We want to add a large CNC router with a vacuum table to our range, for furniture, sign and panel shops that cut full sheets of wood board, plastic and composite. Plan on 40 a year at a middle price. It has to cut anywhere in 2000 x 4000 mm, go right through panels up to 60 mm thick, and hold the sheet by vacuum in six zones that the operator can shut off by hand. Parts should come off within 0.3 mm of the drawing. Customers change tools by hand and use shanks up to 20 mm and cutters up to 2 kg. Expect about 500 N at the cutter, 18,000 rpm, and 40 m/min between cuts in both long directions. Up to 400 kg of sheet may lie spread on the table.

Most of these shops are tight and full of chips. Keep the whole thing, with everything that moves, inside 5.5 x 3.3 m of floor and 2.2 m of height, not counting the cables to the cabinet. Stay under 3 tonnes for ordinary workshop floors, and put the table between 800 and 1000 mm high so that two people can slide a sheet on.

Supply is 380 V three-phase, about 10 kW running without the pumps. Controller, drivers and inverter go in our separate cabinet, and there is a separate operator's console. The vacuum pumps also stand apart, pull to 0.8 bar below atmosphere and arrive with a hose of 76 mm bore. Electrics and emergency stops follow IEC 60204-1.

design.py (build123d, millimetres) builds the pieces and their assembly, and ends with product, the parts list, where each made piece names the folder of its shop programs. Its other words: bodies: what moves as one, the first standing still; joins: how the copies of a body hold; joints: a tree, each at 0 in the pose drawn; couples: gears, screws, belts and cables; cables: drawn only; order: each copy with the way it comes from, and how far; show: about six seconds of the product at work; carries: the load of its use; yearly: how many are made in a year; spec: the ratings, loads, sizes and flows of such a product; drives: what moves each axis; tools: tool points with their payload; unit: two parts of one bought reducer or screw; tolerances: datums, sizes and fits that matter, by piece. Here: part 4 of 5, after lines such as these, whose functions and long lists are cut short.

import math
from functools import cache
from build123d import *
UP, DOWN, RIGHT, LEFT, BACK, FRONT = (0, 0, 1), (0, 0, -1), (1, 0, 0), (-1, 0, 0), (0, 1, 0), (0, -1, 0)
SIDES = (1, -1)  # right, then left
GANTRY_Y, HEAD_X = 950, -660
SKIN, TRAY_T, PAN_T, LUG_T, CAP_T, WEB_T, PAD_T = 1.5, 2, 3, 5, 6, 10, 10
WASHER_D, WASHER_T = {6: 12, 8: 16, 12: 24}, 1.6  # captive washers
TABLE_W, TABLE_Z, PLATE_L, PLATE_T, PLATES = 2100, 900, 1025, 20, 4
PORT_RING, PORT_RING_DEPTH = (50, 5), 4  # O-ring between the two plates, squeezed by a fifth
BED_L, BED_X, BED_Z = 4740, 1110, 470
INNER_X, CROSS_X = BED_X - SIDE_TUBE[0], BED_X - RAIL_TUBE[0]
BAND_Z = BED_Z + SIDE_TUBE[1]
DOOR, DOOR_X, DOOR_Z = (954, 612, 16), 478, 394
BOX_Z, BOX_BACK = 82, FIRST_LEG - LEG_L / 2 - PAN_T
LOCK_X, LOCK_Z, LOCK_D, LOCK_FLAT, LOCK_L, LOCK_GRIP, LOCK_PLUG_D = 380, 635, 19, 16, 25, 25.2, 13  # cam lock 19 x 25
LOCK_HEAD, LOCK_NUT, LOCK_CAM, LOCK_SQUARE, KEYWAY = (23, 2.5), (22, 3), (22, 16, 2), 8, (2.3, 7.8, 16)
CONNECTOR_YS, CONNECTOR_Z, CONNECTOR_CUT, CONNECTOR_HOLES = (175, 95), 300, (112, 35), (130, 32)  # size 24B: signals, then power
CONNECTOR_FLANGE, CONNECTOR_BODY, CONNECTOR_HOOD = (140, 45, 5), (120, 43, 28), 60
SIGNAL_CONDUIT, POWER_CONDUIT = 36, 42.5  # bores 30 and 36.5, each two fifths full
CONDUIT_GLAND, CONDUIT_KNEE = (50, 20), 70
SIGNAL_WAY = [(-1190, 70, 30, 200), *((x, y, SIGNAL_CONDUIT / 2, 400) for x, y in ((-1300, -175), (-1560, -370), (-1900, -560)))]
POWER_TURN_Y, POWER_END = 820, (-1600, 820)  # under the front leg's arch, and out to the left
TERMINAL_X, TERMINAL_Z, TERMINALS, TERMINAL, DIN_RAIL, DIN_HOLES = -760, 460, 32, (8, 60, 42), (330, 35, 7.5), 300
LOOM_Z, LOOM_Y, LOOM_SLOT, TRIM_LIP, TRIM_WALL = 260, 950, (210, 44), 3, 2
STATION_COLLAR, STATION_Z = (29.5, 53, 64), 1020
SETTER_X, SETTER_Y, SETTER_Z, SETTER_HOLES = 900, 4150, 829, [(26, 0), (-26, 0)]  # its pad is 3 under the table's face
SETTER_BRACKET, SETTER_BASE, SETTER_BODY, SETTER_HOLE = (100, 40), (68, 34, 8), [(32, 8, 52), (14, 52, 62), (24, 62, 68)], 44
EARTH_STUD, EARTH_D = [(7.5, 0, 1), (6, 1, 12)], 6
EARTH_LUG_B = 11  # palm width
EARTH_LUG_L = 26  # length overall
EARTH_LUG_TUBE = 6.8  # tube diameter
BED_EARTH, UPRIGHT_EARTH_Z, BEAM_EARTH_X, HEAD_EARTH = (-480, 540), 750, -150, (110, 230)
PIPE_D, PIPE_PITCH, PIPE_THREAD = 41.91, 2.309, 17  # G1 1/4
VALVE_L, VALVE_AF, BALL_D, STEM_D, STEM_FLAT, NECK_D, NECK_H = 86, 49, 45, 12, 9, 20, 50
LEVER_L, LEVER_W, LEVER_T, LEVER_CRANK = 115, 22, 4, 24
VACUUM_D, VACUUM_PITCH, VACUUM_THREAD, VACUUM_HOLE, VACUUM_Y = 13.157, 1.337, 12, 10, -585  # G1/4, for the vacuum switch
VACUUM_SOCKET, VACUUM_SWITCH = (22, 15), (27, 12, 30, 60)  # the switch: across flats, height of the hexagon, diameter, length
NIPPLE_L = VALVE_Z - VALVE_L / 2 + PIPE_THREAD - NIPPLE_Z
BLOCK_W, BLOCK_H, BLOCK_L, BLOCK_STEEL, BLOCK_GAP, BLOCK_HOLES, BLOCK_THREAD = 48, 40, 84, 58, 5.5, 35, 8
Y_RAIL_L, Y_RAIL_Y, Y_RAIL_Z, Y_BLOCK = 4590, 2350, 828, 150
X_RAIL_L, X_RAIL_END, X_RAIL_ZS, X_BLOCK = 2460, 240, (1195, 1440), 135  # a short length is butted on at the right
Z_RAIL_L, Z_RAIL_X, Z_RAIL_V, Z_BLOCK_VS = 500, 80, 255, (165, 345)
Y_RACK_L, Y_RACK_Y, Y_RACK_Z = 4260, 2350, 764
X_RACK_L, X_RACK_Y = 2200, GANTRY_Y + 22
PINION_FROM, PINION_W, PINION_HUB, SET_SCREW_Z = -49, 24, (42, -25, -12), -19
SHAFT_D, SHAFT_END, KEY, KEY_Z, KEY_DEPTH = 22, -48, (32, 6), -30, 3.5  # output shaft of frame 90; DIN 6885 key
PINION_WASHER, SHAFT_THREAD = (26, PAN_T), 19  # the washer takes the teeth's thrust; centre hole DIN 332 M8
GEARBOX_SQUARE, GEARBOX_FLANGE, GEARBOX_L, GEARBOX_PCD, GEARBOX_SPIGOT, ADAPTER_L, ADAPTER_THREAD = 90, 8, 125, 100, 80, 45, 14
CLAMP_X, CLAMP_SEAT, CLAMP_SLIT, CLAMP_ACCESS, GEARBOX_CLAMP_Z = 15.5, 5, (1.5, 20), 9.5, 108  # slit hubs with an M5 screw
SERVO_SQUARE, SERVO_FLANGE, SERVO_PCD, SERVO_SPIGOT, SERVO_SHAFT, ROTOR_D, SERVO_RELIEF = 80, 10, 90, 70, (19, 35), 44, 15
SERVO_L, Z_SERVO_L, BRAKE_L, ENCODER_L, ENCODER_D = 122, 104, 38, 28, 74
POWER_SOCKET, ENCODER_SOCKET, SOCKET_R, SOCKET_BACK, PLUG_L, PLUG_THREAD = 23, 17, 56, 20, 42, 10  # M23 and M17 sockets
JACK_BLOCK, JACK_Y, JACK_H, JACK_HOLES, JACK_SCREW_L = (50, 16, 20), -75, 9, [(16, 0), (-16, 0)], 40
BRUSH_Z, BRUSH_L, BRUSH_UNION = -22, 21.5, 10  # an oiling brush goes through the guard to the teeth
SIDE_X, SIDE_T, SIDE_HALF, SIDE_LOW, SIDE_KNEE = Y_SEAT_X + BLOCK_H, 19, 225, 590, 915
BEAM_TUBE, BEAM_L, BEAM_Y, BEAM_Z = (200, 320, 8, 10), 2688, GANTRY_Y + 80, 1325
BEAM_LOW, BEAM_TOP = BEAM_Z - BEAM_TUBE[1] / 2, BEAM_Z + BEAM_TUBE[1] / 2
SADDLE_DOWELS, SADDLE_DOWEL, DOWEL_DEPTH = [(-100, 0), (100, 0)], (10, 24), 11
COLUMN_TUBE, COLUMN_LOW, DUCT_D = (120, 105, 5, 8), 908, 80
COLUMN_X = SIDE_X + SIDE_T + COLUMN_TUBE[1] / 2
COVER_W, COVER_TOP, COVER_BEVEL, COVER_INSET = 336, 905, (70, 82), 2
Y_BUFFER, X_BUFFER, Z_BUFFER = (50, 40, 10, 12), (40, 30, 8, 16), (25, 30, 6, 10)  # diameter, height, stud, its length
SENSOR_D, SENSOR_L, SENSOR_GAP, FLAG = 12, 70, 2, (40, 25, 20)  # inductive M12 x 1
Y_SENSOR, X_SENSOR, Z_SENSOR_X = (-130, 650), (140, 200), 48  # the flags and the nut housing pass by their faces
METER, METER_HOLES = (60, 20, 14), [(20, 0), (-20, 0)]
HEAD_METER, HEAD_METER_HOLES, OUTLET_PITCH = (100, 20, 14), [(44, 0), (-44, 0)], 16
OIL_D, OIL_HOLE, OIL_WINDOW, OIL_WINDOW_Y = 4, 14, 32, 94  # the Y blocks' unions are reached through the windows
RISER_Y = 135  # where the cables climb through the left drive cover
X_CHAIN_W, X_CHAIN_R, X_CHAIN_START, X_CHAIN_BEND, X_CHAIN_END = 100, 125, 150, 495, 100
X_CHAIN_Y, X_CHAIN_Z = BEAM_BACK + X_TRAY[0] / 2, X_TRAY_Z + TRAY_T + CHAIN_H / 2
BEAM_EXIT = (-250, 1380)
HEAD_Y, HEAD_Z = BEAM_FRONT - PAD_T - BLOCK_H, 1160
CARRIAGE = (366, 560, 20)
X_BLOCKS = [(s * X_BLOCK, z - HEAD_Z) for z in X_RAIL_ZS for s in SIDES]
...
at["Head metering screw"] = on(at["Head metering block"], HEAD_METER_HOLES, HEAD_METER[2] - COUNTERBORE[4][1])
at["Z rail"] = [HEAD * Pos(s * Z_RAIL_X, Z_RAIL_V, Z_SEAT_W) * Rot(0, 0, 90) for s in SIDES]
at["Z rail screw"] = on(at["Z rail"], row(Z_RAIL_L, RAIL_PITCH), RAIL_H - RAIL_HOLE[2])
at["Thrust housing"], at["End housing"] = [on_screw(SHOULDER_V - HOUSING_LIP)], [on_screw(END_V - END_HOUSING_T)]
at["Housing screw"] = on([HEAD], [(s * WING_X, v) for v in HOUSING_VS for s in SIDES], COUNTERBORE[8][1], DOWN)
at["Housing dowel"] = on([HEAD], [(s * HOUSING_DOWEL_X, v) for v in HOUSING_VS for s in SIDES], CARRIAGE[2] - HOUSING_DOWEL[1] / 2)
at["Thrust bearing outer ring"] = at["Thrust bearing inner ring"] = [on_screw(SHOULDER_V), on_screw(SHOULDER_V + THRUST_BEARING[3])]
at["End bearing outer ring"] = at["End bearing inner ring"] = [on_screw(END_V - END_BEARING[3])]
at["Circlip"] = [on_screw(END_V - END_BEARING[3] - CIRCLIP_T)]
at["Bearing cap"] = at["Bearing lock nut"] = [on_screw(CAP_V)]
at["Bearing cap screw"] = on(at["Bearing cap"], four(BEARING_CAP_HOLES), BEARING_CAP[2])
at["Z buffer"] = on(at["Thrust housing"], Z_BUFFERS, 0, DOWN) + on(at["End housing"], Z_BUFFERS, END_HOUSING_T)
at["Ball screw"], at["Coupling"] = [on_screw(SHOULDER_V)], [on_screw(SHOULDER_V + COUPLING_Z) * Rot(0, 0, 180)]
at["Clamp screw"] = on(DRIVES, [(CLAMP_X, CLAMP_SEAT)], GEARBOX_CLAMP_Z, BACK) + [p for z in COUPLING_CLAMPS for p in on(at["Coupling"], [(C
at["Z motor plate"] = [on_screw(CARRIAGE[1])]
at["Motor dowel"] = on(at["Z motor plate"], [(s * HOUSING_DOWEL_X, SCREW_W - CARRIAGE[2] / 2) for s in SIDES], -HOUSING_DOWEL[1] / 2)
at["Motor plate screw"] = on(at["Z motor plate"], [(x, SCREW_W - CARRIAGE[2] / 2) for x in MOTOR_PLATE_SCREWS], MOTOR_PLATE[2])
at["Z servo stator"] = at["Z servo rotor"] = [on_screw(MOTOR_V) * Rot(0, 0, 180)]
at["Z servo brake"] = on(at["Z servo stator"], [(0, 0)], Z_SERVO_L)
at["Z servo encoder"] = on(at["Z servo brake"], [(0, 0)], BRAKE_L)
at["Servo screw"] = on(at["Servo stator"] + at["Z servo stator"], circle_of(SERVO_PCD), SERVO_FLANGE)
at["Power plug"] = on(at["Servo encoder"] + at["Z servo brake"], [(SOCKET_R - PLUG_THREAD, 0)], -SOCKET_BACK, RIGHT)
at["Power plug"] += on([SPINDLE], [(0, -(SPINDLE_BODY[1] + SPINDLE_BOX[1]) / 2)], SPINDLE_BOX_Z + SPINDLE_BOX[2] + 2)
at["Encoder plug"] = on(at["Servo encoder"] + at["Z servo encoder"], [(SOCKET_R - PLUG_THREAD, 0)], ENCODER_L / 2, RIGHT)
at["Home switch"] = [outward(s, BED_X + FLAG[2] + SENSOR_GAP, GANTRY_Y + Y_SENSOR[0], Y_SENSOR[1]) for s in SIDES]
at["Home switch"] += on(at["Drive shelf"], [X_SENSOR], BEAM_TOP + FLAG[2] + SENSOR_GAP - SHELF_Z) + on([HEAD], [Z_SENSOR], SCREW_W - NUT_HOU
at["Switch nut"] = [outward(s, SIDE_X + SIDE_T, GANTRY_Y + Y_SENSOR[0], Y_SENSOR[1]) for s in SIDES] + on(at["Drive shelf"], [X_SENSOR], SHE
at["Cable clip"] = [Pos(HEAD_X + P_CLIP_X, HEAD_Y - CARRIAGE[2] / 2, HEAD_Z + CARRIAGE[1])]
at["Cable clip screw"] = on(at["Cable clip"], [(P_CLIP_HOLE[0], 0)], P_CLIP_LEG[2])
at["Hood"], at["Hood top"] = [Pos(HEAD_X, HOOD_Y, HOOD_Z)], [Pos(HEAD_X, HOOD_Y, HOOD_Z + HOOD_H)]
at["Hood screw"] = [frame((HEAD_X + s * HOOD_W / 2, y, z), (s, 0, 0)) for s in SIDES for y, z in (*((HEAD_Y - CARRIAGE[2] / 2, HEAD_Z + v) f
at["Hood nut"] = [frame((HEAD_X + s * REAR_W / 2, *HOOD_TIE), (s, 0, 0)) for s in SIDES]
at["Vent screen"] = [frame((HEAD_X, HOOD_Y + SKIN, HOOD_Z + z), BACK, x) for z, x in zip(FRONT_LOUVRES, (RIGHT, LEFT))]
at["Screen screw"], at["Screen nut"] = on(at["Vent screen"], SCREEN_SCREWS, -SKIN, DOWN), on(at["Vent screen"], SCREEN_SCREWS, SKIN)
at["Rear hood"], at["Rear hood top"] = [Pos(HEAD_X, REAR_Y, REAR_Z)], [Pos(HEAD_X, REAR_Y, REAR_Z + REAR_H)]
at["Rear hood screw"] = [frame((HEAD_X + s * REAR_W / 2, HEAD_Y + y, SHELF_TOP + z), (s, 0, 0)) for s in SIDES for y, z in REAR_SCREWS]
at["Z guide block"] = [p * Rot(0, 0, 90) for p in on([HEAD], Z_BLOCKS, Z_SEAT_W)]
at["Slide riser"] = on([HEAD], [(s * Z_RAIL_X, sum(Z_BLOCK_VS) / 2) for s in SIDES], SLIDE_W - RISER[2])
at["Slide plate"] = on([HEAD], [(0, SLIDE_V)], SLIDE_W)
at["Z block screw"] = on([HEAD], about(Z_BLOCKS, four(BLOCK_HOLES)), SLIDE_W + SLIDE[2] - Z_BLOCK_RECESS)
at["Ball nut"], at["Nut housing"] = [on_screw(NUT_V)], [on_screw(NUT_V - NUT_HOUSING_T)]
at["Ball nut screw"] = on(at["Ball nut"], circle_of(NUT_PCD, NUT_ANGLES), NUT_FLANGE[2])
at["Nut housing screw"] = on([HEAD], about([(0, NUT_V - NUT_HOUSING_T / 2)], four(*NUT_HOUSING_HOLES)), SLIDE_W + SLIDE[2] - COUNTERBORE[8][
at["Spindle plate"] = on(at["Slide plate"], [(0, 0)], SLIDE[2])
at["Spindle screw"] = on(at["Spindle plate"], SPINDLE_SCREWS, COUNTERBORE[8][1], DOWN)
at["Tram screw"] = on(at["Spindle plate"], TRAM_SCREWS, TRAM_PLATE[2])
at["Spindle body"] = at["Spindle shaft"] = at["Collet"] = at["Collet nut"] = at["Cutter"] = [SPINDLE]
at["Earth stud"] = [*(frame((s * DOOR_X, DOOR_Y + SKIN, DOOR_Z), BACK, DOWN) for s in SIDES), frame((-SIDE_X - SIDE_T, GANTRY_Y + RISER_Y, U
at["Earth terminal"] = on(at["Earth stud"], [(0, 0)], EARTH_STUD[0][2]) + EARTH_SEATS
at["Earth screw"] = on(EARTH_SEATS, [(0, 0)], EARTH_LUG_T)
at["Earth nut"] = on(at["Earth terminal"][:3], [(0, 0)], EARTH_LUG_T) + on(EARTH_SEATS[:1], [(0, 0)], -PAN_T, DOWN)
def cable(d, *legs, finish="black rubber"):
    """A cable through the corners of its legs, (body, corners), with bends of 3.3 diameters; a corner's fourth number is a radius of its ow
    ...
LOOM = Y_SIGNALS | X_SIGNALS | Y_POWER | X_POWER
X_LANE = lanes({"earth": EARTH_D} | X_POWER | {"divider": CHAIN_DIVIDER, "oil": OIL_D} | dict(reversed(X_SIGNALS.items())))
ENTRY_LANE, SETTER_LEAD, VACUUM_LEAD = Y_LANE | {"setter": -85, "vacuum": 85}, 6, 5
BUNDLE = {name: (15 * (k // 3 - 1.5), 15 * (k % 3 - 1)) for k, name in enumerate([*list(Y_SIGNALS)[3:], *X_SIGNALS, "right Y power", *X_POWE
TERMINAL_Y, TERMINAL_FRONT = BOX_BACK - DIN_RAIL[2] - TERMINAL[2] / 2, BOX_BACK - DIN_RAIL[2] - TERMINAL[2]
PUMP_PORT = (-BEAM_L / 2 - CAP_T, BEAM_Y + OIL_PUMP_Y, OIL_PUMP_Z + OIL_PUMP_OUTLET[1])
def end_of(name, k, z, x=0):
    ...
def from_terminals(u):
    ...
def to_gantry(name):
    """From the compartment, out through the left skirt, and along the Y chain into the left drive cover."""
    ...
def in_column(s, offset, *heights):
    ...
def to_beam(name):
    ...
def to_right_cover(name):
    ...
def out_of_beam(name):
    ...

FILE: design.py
def through_x_chain(name, z):
    """Along the X chain, and up through the shelf to the height z."""
    y, bend = X_CHAIN_Y + X_LANE[name], X_CHAIN_BEND + X_CHAIN_R
    beam = [(X_CHAIN_START - 100, y, X_CHAIN_Z), (bend, y, X_CHAIN_Z, X_CHAIN_R), (bend, y, X_CHAIN_LOW, X_CHAIN_R), (X_CHAIN_BEND - 10, y, X_CHAIN_LOW)]
    head = [*((x, y, z) for x, z in X_CHAIN_RUN[:-1]), (HEAD_X + SHELF_DUCT_X, y, X_CHAIN_LOW), (HEAD_X + SHELF_DUCT_X, y, z)]
    return [("gantry", beam), ("carriage", head)]


def to_head(name, z, side, *corners):
    """On along one side of the hood, at the height z."""
    return [*to_beam(name), out_of_beam(name), *through_x_chain(name, z), ("carriage", [(HEAD_X + side, X_CHAIN_Y + X_LANE[name], z), *corners])]


def earth_wires():
    """From the earth terminals of the row to the bed, the doors and the gantry, and from the beam to the carriage."""
    right, left, upright, bed, beam, head = ([end_of("Earth terminal", k, EARTH_LUG_TUBE / 2, EARTH_LUG_L - EARTH_LUG_B / 2 + lead) for lead in (35, 0)] for k in range(6))
    top, sag = TERMINAL_Z + TERMINAL[1] / 2, BOX_Z + 70
    ways = [[*to_gantry("earth"), ("gantry", upright)],
            [("gantry", beam[::-1]), *through_x_chain("earth", SHELF_TOP + 40), ("carriage", [(HEAD_X + 15, head[0][1], SHELF_TOP + 40), *head])]]
    for u, z, tail in ((120, BED_EARTH[1], bed),  # the doors' wires hang slack, so that the doors can be stood aside
                       (112, top + 90, [(TERMINAL_X + 112, 120, top + 90), (TERMINAL_X + 200, 120, sag), (DOOR_X, 120, sag), *right]),
                       (104, top + 110, [(TERMINAL_X + 104, 80, top + 110), (TERMINAL_X + 160, 80, sag), (-DOOR_X, 80, sag), *left])):
        ways.append([("frame", [(TERMINAL_X + u, TERMINAL_Y, top), (TERMINAL_X + u, TERMINAL_Y, z), *tail])])
    return [cable(EARTH_D, *legs, finish="green-yellow plastic") for legs in ways]


def gantry_oil_lines():
    """From the pump to the metering block in each drive cover, and through the side plate's windows to both guide blocks and the pinion's brush."""
    (px, py, pz), lines = PUMP_PORT, []
    inside, outside, face = SIDE_X - 8, SIDE_X + SIDE_T + METER[2] / 2, SIDE_X + SIDE_T + METER[2]
    for k, s in enumerate(SIDES):
        y, z, over = py - 4 * s, pz - 4, Y_RAIL_Z + 45
        lines.append([(px, y, z), (px + 25, y, z), *in_column(s, (0, -30), z + 10, over), (s * outside, GANTRY_Y, over), (s * outside, GANTRY_Y, Y_RAIL_Z + METER[1] / 2)])
        to_block = [(outside, METER[0] / 2), (outside, OIL_WINDOW_Y - 2), (inside, OIL_WINDOW_Y - 2), (inside, Y_BLOCK - BLOCK_L / 2)]
        lines += [[(s * x, GANTRY_Y + e * y, Y_RAIL_Z) for x, y in to_block] for e in SIDES]
        brush, y, z = end_of("Oil brush", k, BRUSH_UNION), GANTRY_Y + s * OIL_WINDOW_Y, Y_RAIL_Z - 6
        lines.append([*level([(s * face, GANTRY_Y), (s * (face + 15), GANTRY_Y), (s * (face + 15), y), (s * inside, y)], z), (s * inside, y, brush[2]), end_of("Oil brush", k, 2 * BRUSH_UNION), brush])
    return [[("gantry", line)] for line in lines]


def on_head(*points):
    return [tuple((HEAD * Pos(p)).position) for p in points]


def head_oil_lines():
    """The carriage's metering block feeds the four X blocks and the pinion's brush; the slide's feeds the four Z blocks and the ball nut."""
    (px, py, pz), (a, b), end = PUMP_PORT, BUNDLE["oil"], HEAD_METER[0] / 2
    back, front, port = -X_OIL_HOLE[1], SLIDE_W + SLIDE[2] + HEAD_METER[2] / 2, Z_SEAT_W + BLOCK_H - 8
    top, low, z = CARRIAGE_METER_V, SLIDE_METER_V, HEAD_Z + CARRIAGE_METER_V
    feed = [("gantry", [(px, py + 4, pz + 4), (px + 220, py + 4, pz + 20), (px + 500, BEAM_Y + b, BEAM_EXIT[1] - a)]), out_of_beam("oil"), *through_x_chain("oil", z),
            ("carriage", [(HEAD_X + end + 30, X_CHAIN_Y + X_LANE["oil"], z), *on_head((end + 30, top, back), (end, top, back))])]
    loop = [("carriage", on_head((-end, top, back), (Z_OIL_X, top, back), (Z_OIL_X, top, 2 * front))),  # slack for the Z stroke
            ("slide", on_head((Z_OIL_X, low, 2 * front), (Z_OIL_X, low, front), (-end, low, front)))]
    top, low = top - HEAD_METER[1] / 2, low - HEAD_METER[1] / 2
    brush, nut = end_of("Oil brush", 2, BRUSH_UNION), NUT_V + NUT_FLANGE[2] / 2
    carriage = [[*on_head((-2 * OUTLET_PITCH, top, back), (-2 * OUTLET_PITCH, top - 15, back)), *((HEAD_X + RACK_OIL_X, brush[1], z) for z in (HEAD_Z + top - 15, brush[2])), brush]]
    slide = [on_head((0, low, front), (0, nut, front), (0, nut, SCREW_W + NUT_FLANGE[1] / 2))]
    for (x, v), outlet, shift in zip(X_BLOCKS, (1, 0, 2, -1), (-1, -1, 1, 1)):
        u, down = outlet * OUTLET_PITCH, math.copysign(X_OIL_HOLE[0] + shift * X_OIL_PAIR, x)
        carriage.append(on_head(*level([(u, top), (u, top - 30), (down, top - 65), (down, v), (x - math.copysign(BLOCK_L / 2, x), v)], back)))
    for (x, v), outlet, way in zip(Z_BLOCKS, (1, -1, 2, -2), (1, 1, -1, -1)):
        u, side, turn, cap = outlet * OUTLET_PITCH, math.copysign(SLIDE[0] / 2 + 12 + 4 * way, x), low - 18 - 4 * way, v + way * BLOCK_L / 2
        slide.append(on_head(*level([(u, low), (u, turn), (side, turn)], front), *level([(side, turn), (side, cap + 20 * way), (x, cap + 20 * way), (x, cap)], port)))
    return [feed, loop, *([("carriage", line)] for line in carriage), *([("slide", line)] for line in slide)]


def harness():
    cables = []
    for kind, plug, finish, lane in (("power", "Power plug", "orange rubber", 0), ("encoder", "Encoder plug", "green rubber", 10)):
        right, left, x_end, z_end = (end_of(plug, k, PLUG_L) for k in range(4))
        d, behind = LOOM["X " + kind], GANTRY_Y + RISER_Y
        cables.append(cable(d, *to_right_cover("right Y " + kind), ("gantry", [(right[0], behind + 20, right[2]), right]), finish=finish))
        cables.append(cable(d, *to_gantry("left Y " + kind), ("gantry", [(left[0], behind + 20, left[2]), left]), finish=finish))
        for name, end, side in (("X " + kind, x_end, -125 - lane), ("Z " + kind, z_end, -150 - lane)):
            cables.append(cable(d, *to_head(name, end[2], side, (HEAD_X + side, *end[1:]), end), finish=finish))
    x, y, z = end_of("Power plug", 4, PLUG_L)
    side, clip_y, clip_z = end_of("Cable clip", 0, P_CLIP[1] / 2)
    loop = [(side, y - 80, clip_z + 50), (x, y, z + 110), (x, y, z)]  # slack for the Z stroke
    cables.append(cable(13, *to_head("spindle", clip_z, P_CLIP_X, (side, clip_y - 70, clip_z), (side, y + 100, clip_z + 70)), ("slide", loop), finish="orange rubber"))
    # home switches
    for k, (s, way) in enumerate(((1, to_right_cover("right Y home")), (-1, to_gantry("left Y home")))):
        x, y, z = end_of("Home switch", k, SENSOR_L)
        turn = [(x + s * 45, GANTRY_Y + 90, z)] if s > 0 else []
        cables.append(cable(5, *way, ("gantry", [*turn, (x + s * 45, y, z), (x, y, z)])))
    x, y, z = end_of("Home switch", 2, SENSOR_L)
    cables.append(cable(5, *to_head("X home", z + 75, X_SENSOR[0], (x, y, z + 75), (x, y, z))))
    x, y, z = end_of("Home switch", 3, SENSOR_L)
    cables.append(cable(5, *to_head("Z home", z + 55, 105, (HEAD_X + 105, y + 17, z + 55), (HEAD_X + 105, y + 17, z), (x, y + 17, z), (x, y, z))))
    # the two emergency stops in series, the oil pump, the tool setter and the vacuum switch
    station, over = BEAM_Y + COLUMN_TUBE[0] / 2, BEAM_LOW + 60
    cables.append(cable(6, *to_gantry("stops"), ("gantry", [*in_column(-1, (-4, 30), COVER_TOP - 45, STATION_Z), (-COLUMN_X - 4, station, STATION_Z)])))
    link = [*in_column(-1, (4, 30), STATION_Z, over), *in_column(1, (0, 30), over, STATION_Z)]
    cables.append(cable(6, ("gantry", [(4 - COLUMN_X, station, STATION_Z), *link, (COLUMN_X, station, STATION_Z)])))
    x, y, z = PUMP_PORT
    cables.append(cable(5, *to_gantry("oil pump"), ("gantry", [*in_column(-1, BUNDLE["oil pump"], COVER_TOP - 45, z + 4), (x + 25, y - 4, z + 4), (x, y - 4, z + 4)])))
    x, y, below = TERMINAL_X + ENTRY_LANE["setter"], SETTER_Y + 60, BAND_Z - 10
    under_bed = [(x, BOX_BACK + 50, LOOM_Z), (x, BOX_BACK + 50, below), (x, y, below), (SETTER_X, y, below), (SETTER_X, y, SETTER_Z + 4)]
    cables.append(cable(SETTER_LEAD, ("frame", [*from_terminals(ENTRY_LANE["setter"]), *under_bed, (SETTER_X, SETTER_Y + SETTER_BASE[1] / 2, SETTER_Z + 4)])))
    x, y, z = end_of("Vacuum switch", 0, VACUUM_SWITCH[3])
    across_bed = level([(TERMINAL_X + ENTRY_LANE["vacuum"], BOX_BACK + 50), (x - 40, BOX_BACK + 50), (x - 40, y)], LOOM_Z)
    cables.append(cable(VACUUM_LEAD, ("frame", [*from_terminals(ENTRY_LANE["vacuum"]), *across_bed, (x - 40, y, z), (x, y, z)])))
    # the looms from the terminals to the two connectors, and the conduits to the cabinet
    for d, u, y, dz in ((12, -40, CONNECTOR_YS[0], 25), (18, 30, CONNECTOR_YS[1], 15), (18, 70, CONNECTOR_YS[1], -15)):
        x, z = TERMINAL_X + u, CONNECTOR_Z + dz
        cables.append(cable(d, ("frame", [(x, TERMINAL_FRONT, TERMINAL_Z), (x, y, TERMINAL_Z), (x, y, z), (CONNECTOR_BODY[2] / 2 - INNER_X, y, z)])))
    signal, power = (end_of("Connector hood", k, CONNECTOR_HOOD / 2, CONNECTOR_BODY[0] / 2 + CONDUIT_GLAND[1]) for k in (0, 1))
    cables.append(cable(SIGNAL_CONDUIT, ("frame", [signal, (*signal[:2], CONDUIT_KNEE), *SIGNAL_WAY])))
    cables.append(cable(POWER_CONDUIT, ("frame", [power, *level([power[:2], (power[0], POWER_TURN_Y), POWER_END], POWER_CONDUIT / 2)])))
    return cables + earth_wires() + [cable(OIL_D, *legs, finish="white plastic") for legs in gantry_oil_lines() + head_oil_lines()]


# ======== Parts list
GREY, RED, BLACK, ALLOY = "#aaa7a2 paint", "#c4281c paint", "#1b1c1e paint", "aluminium"
STEEL, SHEET, ALUMINIUM = "mild steel S235", "steel DC01", "aluminium 6061-T6"
MADE = {
    (STEEL, GREY): ["Foot", "Leg cheek", "Leg web", "Leg back", "Side tie", "Cross tie", "Skirt batten", "Tray arm", "Side beam", "Side beam cap", "Compartment back",
                    "Compartment pan", "Compartment roof", "Door frame", "Wall stiffener", "Home flag", "Manifold", "Manifold cap", "Manifold inlet", "Manifold foot", "Side plate", "Upright front",
                    "Upright column", "Upright gusset", "Upright saddle", "Beam foot", "Beam", "Right beam cap", "Left beam cap", "X rail pad", "X rack pad", "Y chain bracket", "Pinion guard",
                    "Y striker", "X rail datum strip", "X rack datum strip", "Y block datum strip"],
    (STEEL, BLACK): ["Rail tube", "Cross member", "Table pad", "Y rail pad", "Y datum strip", "Setter bracket"],
    (STEEL, "#1d3024 paint"): ["Corner plate", "Rear corner plate"],
    (STEEL, "blackened steel"): ["Y stop", "X stop", "Jack block", "Pinion washer"],
    (SHEET, RED): ["Skirt", "Valve skirt", "Cable skirt", "Door", "Door hook", "Rail cover", "Rear deck", "Right drive cover", "Left drive cover", "Drive cover front",
                   "Drive cover back", "Hood", "Hood top", "Rear hood", "Rear hood top"],
    (SHEET, GREY): ["Y chain tray", "Beam hatch"],
    (SHEET, BLACK): ["X chain tray", "Vent screen"],
    (ALUMINIUM, ALLOY): ["Drive plate", "Carriage plate", "X striker", "Drive shelf", "Shelf cheek", "Thrust housing", "End housing", "Bearing cap", "Z motor plate",
                         "Slide riser", "Slide plate", "Nut housing", "Spindle plate"],
    ("phenolic laminate", "#33312e plastic"): ["Table plate"],
    ("phenolic laminate", "#4e3827 plastic"): ["Backing plate"],
}
SCREWS = {name: size for size, names in {
    ("locked", 4, 8): ["Cam screw"],
    ("ISO4762", 4, 12): ["Terminal rail screw"],
    ("locked", 5, 10): ["Cable clip screw"],
    ("locked", 6, 10): ["Guard screw"],
    ("locked", 6, 14): ["Earth screw"],
    ("ISO4762", 4, 16): ["Connector screw", "Station screw", "Metering block screw", "Head metering screw"],
    ("ISO4762", 5, 16): ["Setter screw", "Bearing cap screw", "Clamp screw"],
    ("ISO4762", 5, 20): ["Servo screw"],
    ("ISO4762", 6, 16): ["Manifold screw", "Bracket screw"],
    ("ISO4762", 6, 20): ["Y rail screw", "X rail screw", "X block screw", "Gearbox screw"],
    ("ISO4762", 6, 25): ["Y rack screw", "X rack screw", "Z rail screw", "Ball nut screw", "Y block screw"],
    ("ISO4762", 6, 30): ["Jack block screw", "Cheek front screw", "Cheek floor screw"],
    ("ISO4762", 6, 35): ["Field screw"],
    ("ISO4762", 6, 45): ["Z block screw"],
    ("locked", 8, 20): ["Spindle screw"],
    ("ISO4762", 8, 25): ["Shelf screw", "Housing screw", "Nut housing screw"],
    ("ISO4762", 8, 30): ["Motor plate screw"],
    ("ISO4762", 8, 40): ["X stop screw", "X striker screw"],
    ("ISO4762", 10, 25): ["Y stop screw"],
    ("washer", 12, 30): ["Beam bolt"],
    ("washer", 8, 30): ["Drive bolt", "Tram screw"],
    ("ISO7380", 6, 12): ["Skirt screw", "Y tray screw", "Y chain screw", "X tray screw", "Chain anchor screw", "Oil pump screw", "Cover floor screw",
                         "Cover back screw", "X chain screw", "Rear hood screw", "Hatch screw", "Screen screw"],
    ("ISO7380", 6, 16): ["Deck screw", "Hood screw"],
    ("ISO7380", 8, 12): ["Pinion screw"],
    ("washer", 6, 35): ["Table screw"],
}.items() for name in names}
COARSE = {4: 0.7, 5: 0.8, 6: 1, 8: 1.25, 10: 1.5, 12: 1.75}


def make_screw(name):
    kind, d, length = SCREWS[name]
    return make_button_screw(d, length) if kind == "ISO7380" else make_cap_screw(d, length, WASHER_T * (kind == "washer"))


def placed(places, piece):
    return [place * piece for place in places]


def thread(d, start, end, male=False, pitch=None):
    return {"male": male, "d": d, "pitch": pitch or COARSE[d], "from": start, "to": end}


def tapped(d, points, z0, z1):
    return [thread(d, (x, y, z0), (x, y, z1)) for x, y in points]


def axial(d, z0, z1, male=False, pitch=None):
    return thread(d, (0, 0, z0), (0, 0, z1), male, pitch)


def bought(what, material, finish, grams, *threads, **more):
    return {"bought": what, "material": material, "finish": finish, "grams": grams, **({"threads": list(threads)} if threads else {}), **more}


def socket_thread(d, z):
    return thread(d, (SOCKET_R, 0, z), (SOCKET_R - PLUG_THREAD - 2, 0, z), True, 1)


def clamp_thread(z):
    return thread(5, (CLAMP_X, -1, z), (CLAMP_X, -CLAMP_X, z))


def parts_list():
    pieces = {name: {"folder": name.lower().replace(" ", "_"), "material": material, "finish": finish} for (material, finish), names in MADE.items() for name in names}
    for name, points, t in (("Side plate", about([Y_SENSOR], [(0, -SIDE_LOW)]), SIDE_T), ("Drive shelf", [X_SENSOR], SHELF[2]), ("Carriage plate", [Z_SENSOR], CARRIAGE[2])):
        pieces[name]["threads"] = [thread(SENSOR_D, (x, y, 0), (x, y, t), pitch=1) for x, y in points]
    for name, (kind, d, length) in SCREWS.items():
        if kind == "ISO4762":
            pieces[name] = {"bought": f"{kind} M{d}x{length}", "finish": "blackened steel"}
        elif kind == "locked":
            pieces[name] = bought(f"socket cap screw M{d}x{length} 12.9 with thread lock patch", "steel", "blackened steel", round(0.006 * d * d * (length + 2 * d), 1), axial(d, 0, -length, True))
        elif kind == "ISO7380":
            pieces[name] = bought(f"button head screw M{d}x{length} 10.9 with thread lock patch", "steel", "zinc steel", round(d * d / 9), axial(d, 0, -length, True))
        else:
            pieces[name] = bought(f"socket cap screw M{d}x{length} 12.9 with captive washer", "steel", "blackened steel", round(0.3 * d * d), axial(d, 0, WASHER_T - length, True))
    for axis, length, (d, h, stud, reach) in (("X", X_RAIL_L - X_RAIL_END, X_BUFFER), ("Y", Y_RAIL_L, Y_BUFFER), ("Z", Z_RAIL_L, Z_BUFFER)):
        pieces[f"{axis} rail"] = bought(f"profile rail 25, {length} long", "bearing steel", "ground steel", round(3.2 * length))
        pieces[f"{axis} guide block"] = bought("profile rail carriage 25, standard, sealed, 26.5 kN", "bearing steel", "ground steel", 510, *tapped(6, four(BLOCK_HOLES), BLOCK_H, BLOCK_H - BLOCK_THREAD))
        pieces[f"{axis} buffer"] = bought(f"rubber stop buffer {d} x {h}, 70 Shore A, with steel end plates and stud M{stud}", "rubber NBR", "black rubber", round(d * d * h / 600), axial(stud, 0, -reach, True))
    for name, corners in HOSES.items():
        length = round(sum(map(math.dist, corners, corners[1:])), -1)
        pieces[name] = bought(f"rubber suction hose with wire helix, 32 bore, {length:.0f} long", "rubber EPDM", "black rubber", round(0.55 * length))
    rack = "helical rack and pinion set, module 2, 20 teeth, hardened and ground"
    gearbox = "planetary gearbox, frame 90, 10:1, 5 arcmin, 100 N m peak, with its bearings and seals"
    servo = "AC servo motor 1 kW, 220 V, 4.5 A, 3000 rpm, 3.2 N m, frame 80, with 17-bit encoder"
    z_servo = "AC servo motor 750 W, 220 V, 4 A, 3000 rpm, 2.4 N m, frame 80, with 17-bit encoder and 24 V spring brake 3.2 N m"
    for name, what, length, grams in (("Servo", servo, SERVO_L, 2400), ("Z servo", z_servo, Z_SERVO_L, 1900)):
        pieces[f"{name} stator"] = bought(what, "aluminium", "black paint", grams, socket_thread(POWER_SOCKET, length - SOCKET_BACK))
        pieces[f"{name} rotor"] = bought(what, "steel", "bright steel", grams // 2)
        pieces[f"{name} encoder"] = bought(what, "aluminium", "dark grey paint", 180, socket_thread(ENCODER_SOCKET, ENCODER_L / 2))
    spindle = "air-cooled spindle motor 6.2 kW, 380 V, 12 A, 18000 rpm, 3.3 N m, ER32, with fan and thermal contact"
    valve, ball_screw = "ball valve G1 1/4, female, DN 32", f"ball screw and nut 25 x 10, thread {THREAD_L} long, 29 kN"
    thrust, stop = "angular contact ball bearing 7204 B, sealed, for pairing", "boxed emergency stop switch, mushroom head 40, twist release, 2 NC, 240 V, 3 A"
    end, connector, half = "deep groove ball bearing 6004 2RS", "heavy-duty modular connector 24B, keyed and latched, 500 V, 40 A", VALVE_L / 2
    seal, lock = "bonded seal M6, 6.7 x 11 x 1, nitrile", "cam lock 19 x 25, keyed alike"
    box_y, box_top, back = -(SPINDLE_BODY[1] + SPINDLE_BOX[1]) / 2, SPINDLE_BOX_Z + SPINDLE_BOX[2], SPINDLE_BODY[1] / 2
    return pieces | {
        "Y rack": bought(rack, "steel C45", "blackened steel", round(4.1 * Y_RACK_L)),
        "X rail end": bought(f"profile rail 25, {X_RAIL_END} long, matched for a butt joint", "bearing steel", "ground steel", round(3.2 * X_RAIL_END)),
        "X rack": bought(rack, "steel C45", "blackened steel", round(4.1 * X_RACK_L)),
        "Pinion": bought(rack, "case-hardening steel 16MnCr5", "ground steel", 310, thread(6, (0, PINION_HUB[0] / 2, SET_SCREW_Z), (0, SHAFT_D / 2, SET_SCREW_Z))),
        "Pinion key": bought("parallel key DIN 6885 A 6 x 6 x 32", "steel C45", "bright steel", 9),
        "Pinion set screw": {"bought": "ISO4026 M6x8"},
        "Jack screw": {"bought": f"ISO4026 M8x{JACK_SCREW_L}"},
        "Jack nut": {"bought": "ISO4032 M8"},
        "Gearbox housing": bought(gearbox, "aluminium", ALLOY, 2300, *tapped(5, circle_of(SERVO_PCD), GEARBOX_L, GEARBOX_L - ADAPTER_THREAD)),
        "Gearbox output": bought(gearbox, "steel", "bright steel", 1200, axial(8, SHAFT_END, SHAFT_END + SHAFT_THREAD)),
        "Gearbox input": bought(gearbox, "steel", "bright steel", 400, clamp_thread(GEARBOX_CLAMP_Z)),
        "Z servo brake": bought(z_servo, "steel", "black paint", 700),
        "Power plug": bought("keyed power plug M23, 6 poles, 630 V, 28 A", "zinc", "nickel", 90, axial(POWER_SOCKET, 0, PLUG_THREAD, pitch=1)),
        "Encoder plug": bought("keyed signal plug M17, 8 poles, shielded", "zinc", "nickel", 45, axial(ENCODER_SOCKET, 0, PLUG_THREAD, pitch=1)),
        "Ball screw": bought(ball_screw, "bearing steel", "bright steel", 1400, axial(SCREW_D, -THREAD_L, 0, True, SCREW_LEAD), axial(20, 41, 26, True, 1)),
        "Ball nut": bought(ball_screw, "bearing steel", "grey steel", 572, axial(SCREW_D, -NUT_L, NUT_FLANGE[2], pitch=SCREW_LEAD)),
        "Thrust bearing outer ring": bought(thrust, "bearing steel", "ground steel", 56),
        "Thrust bearing inner ring": bought(thrust, "bearing steel", "ground steel", 54),
        "End bearing outer ring": bought(end, "bearing steel", "ground steel", 35),
        "End bearing inner ring": bought(end, "bearing steel", "ground steel", 34),
        "Bearing lock nut": bought("self-locking bearing nut M20x1", "steel", "blackened steel", 38, axial(20, 0, LOCK_RING[1], pitch=1)),
        "Circlip": bought("shaft circlip DIN 471 20 x 1.2, groove 19 x 1.3", "spring steel", "blackened spring steel", 1.3),
        "Coupling": bought("disc coupling 50 x 60 with clamp hubs, bores 17 and 19, 25 N m", "aluminium", ALLOY, 260, *map(clamp_thread, COUPLING_CLAMPS)),
        "Beam dowel": {"bought": "ISO2338 {}x{}".format(*SADDLE_DOWEL)},
        "Housing dowel": {"bought": "ISO2338 {}x{}".format(*HOUSING_DOWEL)},
        "Motor dowel": {"bought": "ISO2338 {}x{}".format(*HOUSING_DOWEL)},
        "Spindle body": bought(spindle, "aluminium", ALLOY, 13000, *(thread(8, (x, back, z), (x, back - 16, z)) for x, z in SPINDLE_SCREWS),
                               thread(POWER_SOCKET, (0, box_y, box_top), (0, box_y, box_top + PLUG_THREAD + 2), True, 1)),
        "Spindle shaft": bought(spindle, "steel", "ground steel", 6500, axial(*SPINDLE_SHAFT[0], True, 1.5)),
        "Collet": bought("collet ER32, 12 mm", "spring steel", "ground steel", 130),
        "Collet nut": bought("collet nut ER32, M40x1.5, balanced", "steel", "blackened steel", 160, axial(40, COLLET[2], COLLET_NUT[2], pitch=1.5)),
        "Cutter": bought("carbide-tipped router cutter 12 x 70, two flutes, ground", "tool steel, hardened", "grey steel", 55),
        "Valve body": bought(valve, "brass", "brass", 650, *(axial(PIPE_D, s * half, s * (half - PIPE_THREAD - 1), pitch=PIPE_PITCH) for s in SIDES)),
        "Valve ball": bought(valve, "brass", "chrome", 170, thread(8, (NECK_H + LEVER_T + 10, 0, 0), (NECK_H + 1, 0, 0), True)),
        "Valve lever": bought("cranked lever for ball valve DN 32, sleeved", "steel", "#e0a810 plastic", 90),
        "Lever nut": {"bought": "ISO4032 M8"},
        "Weld nipple": bought(f"weld nipple G1 1/4 x {NIPPLE_L:.0f}", STEEL, GREY, 210, axial(PIPE_D, NIPPLE_L, NIPPLE_L - PIPE_THREAD - 5, True, PIPE_PITCH)),
        "Vacuum socket": bought("weld socket G1/4, 22 x 15", STEEL, GREY, 29, axial(VACUUM_D, VACUUM_SOCKET[1], 0, pitch=VACUUM_PITCH)),
        "Vacuum switch": bought("vacuum switch G1/4, 24 V, adjustable to 1 bar below atmosphere", "aluminium", ALLOY, 110, axial(VACUUM_D, 0, -VACUUM_THREAD, True, VACUUM_PITCH)),
        "Hose elbow": bought("hose barb elbow G1 1/4, hose 32 mm", "PA6-GF30", "black plastic", 110, axial(PIPE_D, 0, -PIPE_THREAD, True, PIPE_PITCH)),
        "Port tail": bought("flanged hose tail, spigot 40, hose 32 mm", "PVC", "dark grey plastic", 45),
        "Port tee": bought("flanged hose tee, spigot 40, hose 32 mm", "PVC", "dark grey plastic", 260),
        "Hose clip": bought("worm-drive hose clip 32 to 50", "stainless steel 304", "stainless steel", 25),
        "Port O-ring": {"bought": "ORING {}x{}".format(*PORT_RING), "material": "rubber NBR", "finish": "black rubber"},
        "Bonded seal ring": bought(seal, "steel", "zinc steel", 0.3),
        "Bonded seal lip": bought(seal, "rubber NBR", "black rubber", 0.03),
        "Door seal": bought("self-adhesive foam tape 10 x 6, soft EPDM, 5.7 m", "foam", "black rubber", 40),
        "Cam lock": bought(lock, "zinc", "chrome", 27, axial(LOCK_D, 0, -LOCK_L, True, 1)),
        "Lock plug": bought(lock, "zinc", "chrome", 22, axial(4, -LOCK_GRIP - LOCK_CAM[2], 8 - LOCK_GRIP)),
        "Cam lock nut": bought("lock nut M19x1", "steel", "zinc steel", 3, axial(LOCK_D, 0, LOCK_NUT[1], pitch=1)),
        "Lock cam": bought("ramped cam 22 for cam lock", "steel", "zinc steel", 7),
        "Home switch": bought("inductive home switch M12x1, 24 V, PNP, flush, 4 mm on any metal", "brass", "nickel", 40, axial(SENSOR_D, 2, SENSOR_L, True, 1)),
        "Switch nut": {"bought": "ISO4035 M12x1"},
        "Chain anchor nut": {"bought": "ISO4032 M6"},
        "Screen nut": {"bought": "ISO4032 M6"},
        "Hood nut": bought("blind rivet nut M6, flat head, sheet 0.5-3, steel", "steel", "zinc steel", 4.3, axial(6, RIVET_NUT_NECK[1], RIVET_NUT_BODY[1])),
        "Tool setter": bought("tool length sensor, 24 V, 0.001 mm", "stainless steel 304", "stainless steel", 380),
        "Emergency stop station": bought(stop, "PC", "yellow plastic", 140),
        "Emergency stop button": bought(stop, "PC", "red plastic", 20),
        "Base connector": bought(connector, "aluminium", "grey paint", 420),
        "Connector hood": bought(connector, "aluminium", "black paint", 520),
        "Terminal rail": bought("DIN rail 35 x 7.5, 330 long", "steel", "zinc steel", 120),
        "Terminal row": bought("32 three-tier terminal blocks, 500 V, 32 A, with earth terminals, screen clamps, a partition and end stops", "PA6", "grey plastic", 780),
        "Terminal rail nut": {"bought": "ISO10511 M4"},
        "Connector nut": {"bought": "ISO10511 M4"},
        "Earth stud": bought("weld stud M6 x 12, ISO 13918 PT, steel 4.8, copper plated", STEEL, "copper", 2.3, axial(6, 2, EARTH_STUD[1][2], True)),
        "Earth terminal": bought("bare ring terminal 10 mm2, M6", "copper", "tin", 3.6),
        "Earth nut": {"bought": "ISO7040 M6"},
        "Cable clip": bought("P-clip 13 mm, band 12 wide, rubber-lined steel, M5", "steel", "zinc steel", 7.5),
        "Cover grommet": bought("split rubber edge grommet for a slot 170 x 24, 1.5 mm panel", "rubber EPDM", "black rubber", 15),
        "Skirt grommet": bought("rubber edge grommet for a slot 210 x 44, 1.5 mm panel", "rubber EPDM", "black rubber", 20),
        "Compartment grommet": bought("rubber membrane grommet for 18 cables, slot 210 x 44, 3 mm panel", "rubber EPDM", "black rubber", 45),
        "Beam grommet": bought("rubber grommet for an 80 mm hole, 8 mm wall", "rubber EPDM", "black rubber", 18),
        "Oil pump": bought("central lubrication unit 24 V 20 W, 1 litre", "PA6", "black plastic", 1800),
        "Metering block": bought("oil metering block, three outlets", "brass", "brass", 120),
        "Head metering block": bought("oil metering block, five outlets and a through port", "brass", "brass", 200),
        "Oil brush": bought("oiling brush M6 with a union for 4 mm line", "brass", "brass", 9, axial(6, 0, -2 * PAN_T, True)),
        "Y cable chain": bought("cable drag chain 35 x 150, radius 175, with dividers and end brackets", "PA6-GF30", "black plastic", 5900),
        "X cable chain": bought("cable drag chain 35 x 100, radius 125, with dividers and end brackets", "PA6-GF30", "black plastic", 2900),
    }

# ======== Bodies, joins and order of assembly
def every(*names):
    return [f"{name}-{k + 1}" for name in names for k in range(len(at[name]))]


def share(k, parts, *names):
    """Of the copies of each piece, the k-th of so many equal parts."""
    return [copy for name in names for size in [len(at[name]) // parts] for copy in every(name)[k * size:(k + 1) * size]]


def nth(name, *numbers):
    return [f"{name}-{n}" for n in numbers]


def joined(many, few, how="weld"):
    """Joins the copies of one list, in equal shares, to those of the other."""
    many, few = (every(c) if isinstance(c, str) else c for c in (many, few))
    return [[copy, few[k * len(few) // len(many)], how] for k, copy in enumerate(many)]


DRIVE_FIXED = ("Drive plate", "Drive bolt", "Gearbox housing", "Gearbox screw", "Servo stator", "Servo encoder", "Jack block", "Jack block screw", "Jack screw", "Jack nut",
               "Pinion guard", "Guard screw", "Oil brush")
PER_SERVO = ("Servo screw", "Encoder plug", "Home switch", "Switch nut")
# Each cable chain is screwed to two bodies and rolls between them; here it stays whole on the body of its fixed end
# The doors lift off their hooks once the locks are open; here they belong to the frame
BODIES = {
    "frame": every("Side beam"),
    "gantry": [*every("Y guide block", "Y block screw", "Side plate", "Upright front", "Upright column", "Upright gusset", "Upright saddle", "Beam foot", "Beam bolt", "Beam dowel",
                      "Beam", "Right beam cap", "Left beam cap", "X rail pad", "X rail", "X rail screw", "X rack pad", "X rack", "X rack screw", "X stop", "X stop screw", "X buffer",
                      "X rail end", "X rail datum strip", "X rack datum strip", "Y block datum strip",
                      "Y striker", "Y chain bracket", "Bracket screw", "Y chain screw", "X chain tray", "X tray screw", "X cable chain", "Chain anchor screw",
                      "Chain anchor nut", "Beam grommet", "Oil pump", "Oil pump screw", "Right drive cover", "Left drive cover", "Drive cover back", "Drive cover front",
                      "Cover floor screw", "Cover back screw", "Cover grommet", "Metering block", "Metering block screw", "Beam hatch", "Hatch screw", "Emergency stop station", "Station screw"),
               *(c for k in (0, 1) for c in share(k, 3, *DRIVE_FIXED) + share(k, 4, *PER_SERVO)), *nth("Power plug", 1, 2), *nth("Home flag", 4, 5),
               "Earth stud-3", "Earth nut-3", "Earth screw-2", *nth("Earth terminal", 3, 5)],
    "carriage": [*every("Carriage plate", "X guide block", "X block screw", "X striker", "X striker screw", "Drive shelf", "Shelf screw", "Shelf cheek", "Cheek front screw",
                        "Cheek floor screw", "X chain screw", "Z rail", "Z rail screw", "Thrust housing", "End housing", "Housing screw", "Housing dowel", "Thrust bearing outer ring",
                        "End bearing outer ring", "Bearing cap", "Bearing cap screw", "Z buffer", "Z motor plate", "Motor plate screw", "Z servo stator", "Z servo brake",
                        "Z servo encoder", "Hood", "Hood top", "Hood screw", "Rear hood", "Rear hood top", "Rear hood screw", "Cable clip", "Cable clip screw",
                        "Motor dowel", "Hood nut", "Vent screen", "Screen screw", "Screen nut"), *share(0, 2, "Head metering block", "Head metering screw"),
                 *share(2, 3, *DRIVE_FIXED), *share(1, 2, *PER_SERVO), *nth("Power plug", 3, 4), "Earth terminal-6", "Earth screw-3"],
    "slide": [*every("Z guide block", "Slide riser", "Slide plate", "Z block screw", "Ball nut", "Nut housing", "Ball nut screw", "Nut housing screw", "Spindle plate",
                     "Spindle screw", "Tram screw", "Spindle body"), "Power plug-5", *share(1, 2, "Head metering block", "Head metering screw")],
    "spindle": every("Spindle shaft", "Collet", "Collet nut", "Cutter"),
    "Z screw": every("Ball screw", "Thrust bearing inner ring", "End bearing inner ring", "Bearing lock nut", "Circlip", "Coupling", "Z servo rotor") + nth("Clamp screw", 4, 5),
    **{f"{name} pinion": share(k, 3, "Gearbox output", "Pinion", "Pinion key", "Pinion set screw", "Pinion washer", "Pinion screw") for k, name in enumerate(DRIVE_NAMES)},
    **{f"{name} rotor": share(k, 3, "Gearbox input", "Servo rotor") + nth("Clamp screw", k + 1) for k, name in enumerate(DRIVE_NAMES)},
    **{f"valve {k + 1}": share(k, 6, "Valve ball", "Valve lever", "Lever nut") for k in range(6)},
    **{f"door lock {k + 1}": share(k, 4, "Lock plug", "Lock cam", "Cam screw") for k in range(4)},
    **{f"stop button {n}": nth("Emergency stop button", n) for n in (1, 2)},
}
JOINS = [
    # MIG welds: bed, manifold, uprights and beam
    *joined("Leg cheek", "Foot"), *joined("Leg cheek", "Leg web"), *joined("Leg cheek", "Leg back"), *joined("Leg web", "Foot"),
    *joined("Leg cheek", "Side beam"),
    *joined(nth("Leg cheek", 2, 3, 4, 5, 8, 9, 10, 11), "Side tie"), *joined(nth("Leg cheek", 2, 3, 4, 5, 8, 9, 10, 11), "Skirt batten"),
    *joined(nth("Leg back", 1, 4, 2, 5, 3, 6), "Cross tie"), *joined("Tray arm", ["Side tie-3", "Leg web-5", "Side tie-4", "Leg web-6"]),
    *joined("Side beam cap", "Side beam"), *joined("Rail tube", "Side beam"), *joined("Cross member", ["Rail tube-1"]), *joined("Cross member", ["Rail tube-2"]),
    *joined("Corner plate", "Rail tube"), *joined("Rear corner plate", "Rail tube"), *joined("Y rail pad", "Rail tube"),
    *joined("Home flag", [*nth("Side beam", 1, 2, 2), *nth("Beam", 1, 1)]),
    *joined("Side beam", "Compartment pan"), *joined(every("Compartment back", "Compartment roof", "Door frame", "Wall stiffener"), "Compartment pan"),
    *joined(every("Compartment back", "Door frame"), "Compartment roof"),
    *joined("Y datum strip", nth("Y rail pad", 1, 2, 1, 2)), *joined("X rail datum strip", "X rail pad"), *joined("X rack datum strip", "X rack pad"),
    *joined("Table pad", "Cross member"), *joined("Setter bracket", ["Cross member-9"]),
    *joined(every("Manifold cap", "Manifold inlet", "Manifold foot", "Weld nipple", "Vacuum socket"), "Manifold"),
    *(j for name in ("Upright front", "Upright column", "Upright gusset", "Upright saddle", "Y striker", "Y block datum strip") for j in joined(name, "Side plate")),
    *joined("Upright column", "Upright saddle"), *joined("Upright gusset", "Upright saddle"),
    *joined(every("Beam foot", "Right beam cap", "Left beam cap", "X rail pad", "X rack pad"), "Beam"),
    # TIG corner welds on the covers
    *(j for name in ("Drive cover front", "Drive cover back") for j in joined(name, every("Right drive cover", "Left drive cover"))),
    *joined("Hood top", "Hood"), *joined("Rear hood top", "Rear hood"), *joined("Door hook", "Door"),
    # stud welds, the rivet nuts, which are set after coating, and the foam tape's own adhesive
    *joined("Earth stud", [*every("Door"), "Side plate-2"]), *joined("Hood nut", "Rear hood", "crimp"), *joined("Door seal", "Door frame", "glue"),
    # epoxy at the ports; the hoses are pushed over their barbs and clipped
    *joined("Port tail", nth("Backing plate", 1, 2, 4), "glue"), *joined("Port tee", ["Backing plate-3"], "glue"), *joined("Hose clip", every(*HOSES), "clamp"),
    *joined(every(*HOSES)[:6], "Hose elbow", "press"), *joined("Link hose", "Port tee", "press"),
    *joined(every(*HOSES), [*nth("Port tail", 1, 2, 4, 3), *nth("Port tee", 2, 1), *nth("Port tail", 5, 6)], "press"),
    # slit hubs; the collet is closed by its nut and cone, not by a screw across a slit
    *joined("Gearbox input", "Servo rotor", "clamp"), *joined(every("Ball screw", "Z servo rotor"), "Coupling", "clamp"), *joined("Collet", "Cutter", "clamp"),
    # the dowels are driven in (m6 in H7), and their holes are shut at both ends
    *joined("Beam dowel", ["Upright saddle-1"], "press"), *joined(every("Housing dowel", "Motor dowel"), "Carriage plate", "press"),
    # grommets, circlip and the terminals' feet
    *joined(every("Skirt grommet", "Compartment grommet", "Cover grommet"), every("Cable skirt", "Compartment back", "Left drive cover"), "snap"), *joined("Beam grommet", "Beam", "snap"),
    *joined("Circlip", "Ball screw", "snap"), *joined("Terminal row", "Terminal rail", "snap"),
]


def put(copies, way=None, travel=60, **more):
    """A step; a piece's name stands for all its copies."""
    if isinstance(copies, str):
        copies = every(copies) if copies in at else [copies]
    return {"put": copies, **({"from": way, "travel": travel} if way else {}), **more}


def group(name, *steps):
    return {"group": name, "steps": list(steps)}


def from_both_sides(name, travel=60):
    return [put(share(k, 2, name), (s, 0, 0), travel) for k, s in enumerate(SIDES)]


def earth_point(n, way):
    return [put(f"Earth {part}-{n}", way) for part in ("stud", "terminal", "nut")]


def bed_steps():
    return [
        put("Foot"), *(put(name, UP, 500) for name in ("Leg cheek", "Leg web", "Leg back", "Side tie", "Cross tie", "Skirt batten")), put("Tray arm", LEFT, 200),
        put("Side beam", UP), put(nth("Side beam cap", 1, 3), FRONT), put(nth("Side beam cap", 2, 4), BACK),
        put("Compartment back", UP, 700), put("Compartment pan", FRONT, 350), put("Door frame", FRONT), put("Compartment roof", UP), *from_both_sides("Wall stiffener", 200),
        put("Rail tube", UP), put("Cross member", UP, 200), put("Corner plate", FRONT), put("Rear corner plate", BACK), put("Setter bracket", UP),
        # the frame is stress-relieved and straightened to 1.5 before its pads go on
        put("Table pad", UP), *from_both_sides("Y rail pad"),
        put(nth("Y datum strip", 1, 3), RIGHT), put(nth("Y datum strip", 2, 4), LEFT), put("Home flag-1", RIGHT), put(nth("Home flag", 2, 3), LEFT),
        # the pads are trued to 0.4 and ground with their datum strips; rails and racks are clamped to the strips while they are screwed down
        *(step for name in ("Y rail", "Y rail screw", "Y rack", "Y rack screw") for step in from_both_sides(name)),
        *(put(f"Y guide block-{2 * k + n + 1}", path=[(0, BED_L - BLOCK_L / 2 - 5 - GANTRY_Y - y, 0), (s * 80, 0, 0)]) for k, s in enumerate(SIDES) for n, y in enumerate((-Y_BLOCK, Y_BLOCK))),
        *(put(f"Y buffer-{2 * k + 1}", path=[(0, Y_BUFFER[3] + 1, 0), (s * 80, 0, 0)]) for k, s in enumerate(SIDES)),
        *(step for k, s in enumerate(SIDES) for step in (group(f"rear stop {k + 1}", put(f"Y stop-{k + 1}"), put(f"Y buffer-{2 * k + 2}", FRONT)), put(f"@rear stop {k + 1}", (s, 0, 0)))),
        put("Y stop screw", BACK),
        put("Compartment grommet", FRONT), put("Terminal rail", FRONT, 350), put("Terminal rail screw", FRONT), put("Terminal rail nut", BACK), put("Terminal row", FRONT, 350),
        put("Earth terminal-4", FRONT), put("Earth screw-1", FRONT), put("Earth nut-4", BACK),
        put("Base connector", LEFT), put("Connector screw", LEFT), put("Connector nut", RIGHT), put("Connector hood", LEFT), put("Door seal", FRONT),
    ]


def table_steps():
    return [
        # the pipe threads are sealed with PTFE tape
        group("manifold", put("Manifold"), put("Manifold cap-1", FRONT), put("Manifold cap-2", BACK), put("Manifold inlet", LEFT), put("Vacuum socket", LEFT), put("Manifold foot", DOWN), put("Weld nipple", UP),
              *(put(share(k, 6, "Valve body", "Valve ball"), UP) for k in range(6)), put("Hose elbow", UP), put("Vacuum switch", LEFT)),
        put("@manifold", RIGHT, 300), put("Manifold screw", UP),
        *(step for k, ports in enumerate((nth("Port tail", 1, 2), nth("Port tail", 3, 4), every("Port tee"), nth("Port tail", 5, 6)))
          for step in (group(f"backing {k + 1}", put(f"Backing plate-{k + 1}"), put(ports, DOWN)), put(f"@backing {k + 1}", UP, 350))),
        # the clips ride in loose on their hoses, and are tightened when these are home
        *(put(clip, tuple(Plane(place).z_dir), 40) for clip, place in zip(every("Hose clip"), at["Hose clip"])), put(every(*HOSES), in_place="threaded"),
        put("Port O-ring", UP), put("Rail cover", UP), *(put(plate, UP) for plate in every("Table plate")), put("Table screw", UP),
        *(put(share(k, 2 * PLATES, "Bonded seal ring", "Bonded seal lip"), UP) for k in range(2 * PLATES)), put("Field screw", UP),
        put("Tool setter", UP, 100), put("Setter screw", UP), put("Rear deck", UP, 100), put("Deck screw", UP),
    ]


def gantry_steps():
    steps = []
    for k, s in enumerate(SIDES):
        out, inward, n = (s, 0, 0), (-s, 0, 0), k + 1
        bracket = [put("Y chain bracket", inward), put("Bracket screw", inward), *earth_point(3, out)] if s < 0 else []
        steps += [group(f"upright {n}", put(f"Side plate-{n}"), put(f"Upright column-{n}", out), put(f"Upright saddle-{n}", UP), put(f"Upright front-{n}", FRONT), put(share(k, 2, "Upright gusset"), inward, 100),
                        put(share(k, 2, "Y striker"), inward), put(f"Y block datum strip-{n}", inward),
                        put(f"Pinion guard-{n}", inward), put(share(k, 3, "Guard screw"), inward), put(f"Oil brush-{n}", (0, s, 0), 30), *bracket),
                  put(f"@upright {n}", path=[(0, 0, 2), (200 * s, 0, 0)]), put(share(k, 2, "Y block screw"), out), put(f"Home switch-{n}", out), put(f"Switch nut-{n}", out),
                  put(f"Metering block-{n}", out), put(share(k, 2, "Metering block screw"), out),
                  put(share(k, 2, "Emergency stop station", "Emergency stop button"), BACK), put(share(k, 2, "Station screw"), BACK)]
    return steps + [
        # the beam is stress-relieved and straightened with its feet and caps; its pads and flags are then set, welded, trued and ground like the bed's
        group("beam", put("Beam"), put("Beam foot", DOWN), put("Right beam cap", RIGHT), put("Left beam cap", LEFT), put("X rail pad", FRONT), put("X rack pad", UP), put(nth("Home flag", 4, 5), UP),
              put("X rail datum strip", FRONT), put("X rack datum strip", UP), put("Beam grommet-1", BACK), put(nth("Beam grommet", 2, 3), DOWN)),
        # the beam goes onto the right upright's dowels; the left bolts are tightened once the gantry is square and runs freely
        put("Beam dowel", UP), put("@beam", UP), put("Beam bolt", DOWN, 150), put("Earth terminal-5", BACK), put("Earth screw-2", BACK),
        put("X rail", FRONT), put("X rail end", FRONT), put("X rail screw", FRONT), put("X rack", UP), put("X rack screw", UP),
        put(nth("X guide block", 1, 3), LEFT, 900), put(nth("X guide block", 2, 4), LEFT, 650),
        put("X stop", FRONT), put("X stop screw", FRONT), put("X buffer-1", LEFT), put("X buffer-2", RIGHT),
        put("X chain tray", BACK), put("X tray screw", BACK), put("Oil pump", LEFT), put("Oil pump screw", LEFT),
    ]


def head_steps():
    return [
        group("screw unit", put(every("Ball screw", "Ball nut")), put("Nut housing", DOWN, 200), put("Ball nut screw", UP), put("Thrust housing", UP, 100),
              *(put(share(k, 2, "Thrust bearing outer ring", "Thrust bearing inner ring"), UP, 100) for k in (0, 1)),
              put("Bearing lock nut", UP), put("Bearing cap", UP), put("Bearing cap screw", UP), put(nth("Z buffer", 1, 2), DOWN),
              put(every("End bearing outer ring", "End bearing inner ring"), DOWN), put("Circlip", DOWN), put("End housing", DOWN), put(nth("Z buffer", 3, 4), UP), put("Coupling", UP)),
        group("carriage", put("Carriage plate"), put("Z rail", FRONT), put("Z rail screw", FRONT), put(nth("Z guide block", 3, 4), DOWN, 430), put(nth("Z guide block", 1, 2), DOWN, 230),
              put("Housing dowel", FRONT), put("@screw unit", FRONT, 100), put("Housing screw", BACK), put("X striker", BACK), put("X striker screw", BACK),
              put("Drive shelf", BACK), put("Shelf screw", FRONT), put("Shelf cheek", UP, 200), put("Cheek front screw", FRONT), put("Cheek floor screw", DOWN),
              put("Motor dowel", UP), put("Z motor plate", UP), put("Motor plate screw", UP), put("Head metering block-1", BACK), put(share(0, 2, "Head metering screw"), BACK),
              put("Pinion guard-3", DOWN), put(share(2, 3, "Guard screw"), DOWN), put("Oil brush-3", LEFT, 30),
              put("Home switch-4", BACK, 80), put("Switch nut-4", BACK), put("Earth terminal-6", UP), put("Earth screw-3", UP), put("Cable clip", UP), put("Cable clip screw", UP)),
        put("@carriage", path=[(0, -2, 0), (0, 0, 45), (0, -500, 0)]), put("X block screw", FRONT), put("Home switch-3", UP, 80), put("Switch nut-3", UP),
        put(every("Z servo stator", "Z servo rotor", "Z servo brake", "Z servo encoder"), UP), put(share(3, 4, "Servo screw"), UP, 200), put(nth("Clamp screw", 4, 5), FRONT),
        put("Slide riser", FRONT), put("Slide plate", FRONT), put("Z block screw", FRONT), put("Nut housing screw", FRONT),
        put("Head metering block-2", FRONT), put(share(1, 2, "Head metering screw"), FRONT),
        group("spindle unit", put(every("Spindle body", "Spindle shaft")), put("Spindle plate", BACK), put("Spindle screw", BACK), put("Collet", DOWN), put("Collet nut", DOWN), put("Cutter", DOWN)),
        put("@spindle unit", FRONT), put("Tram screw", FRONT, 200),
    ]
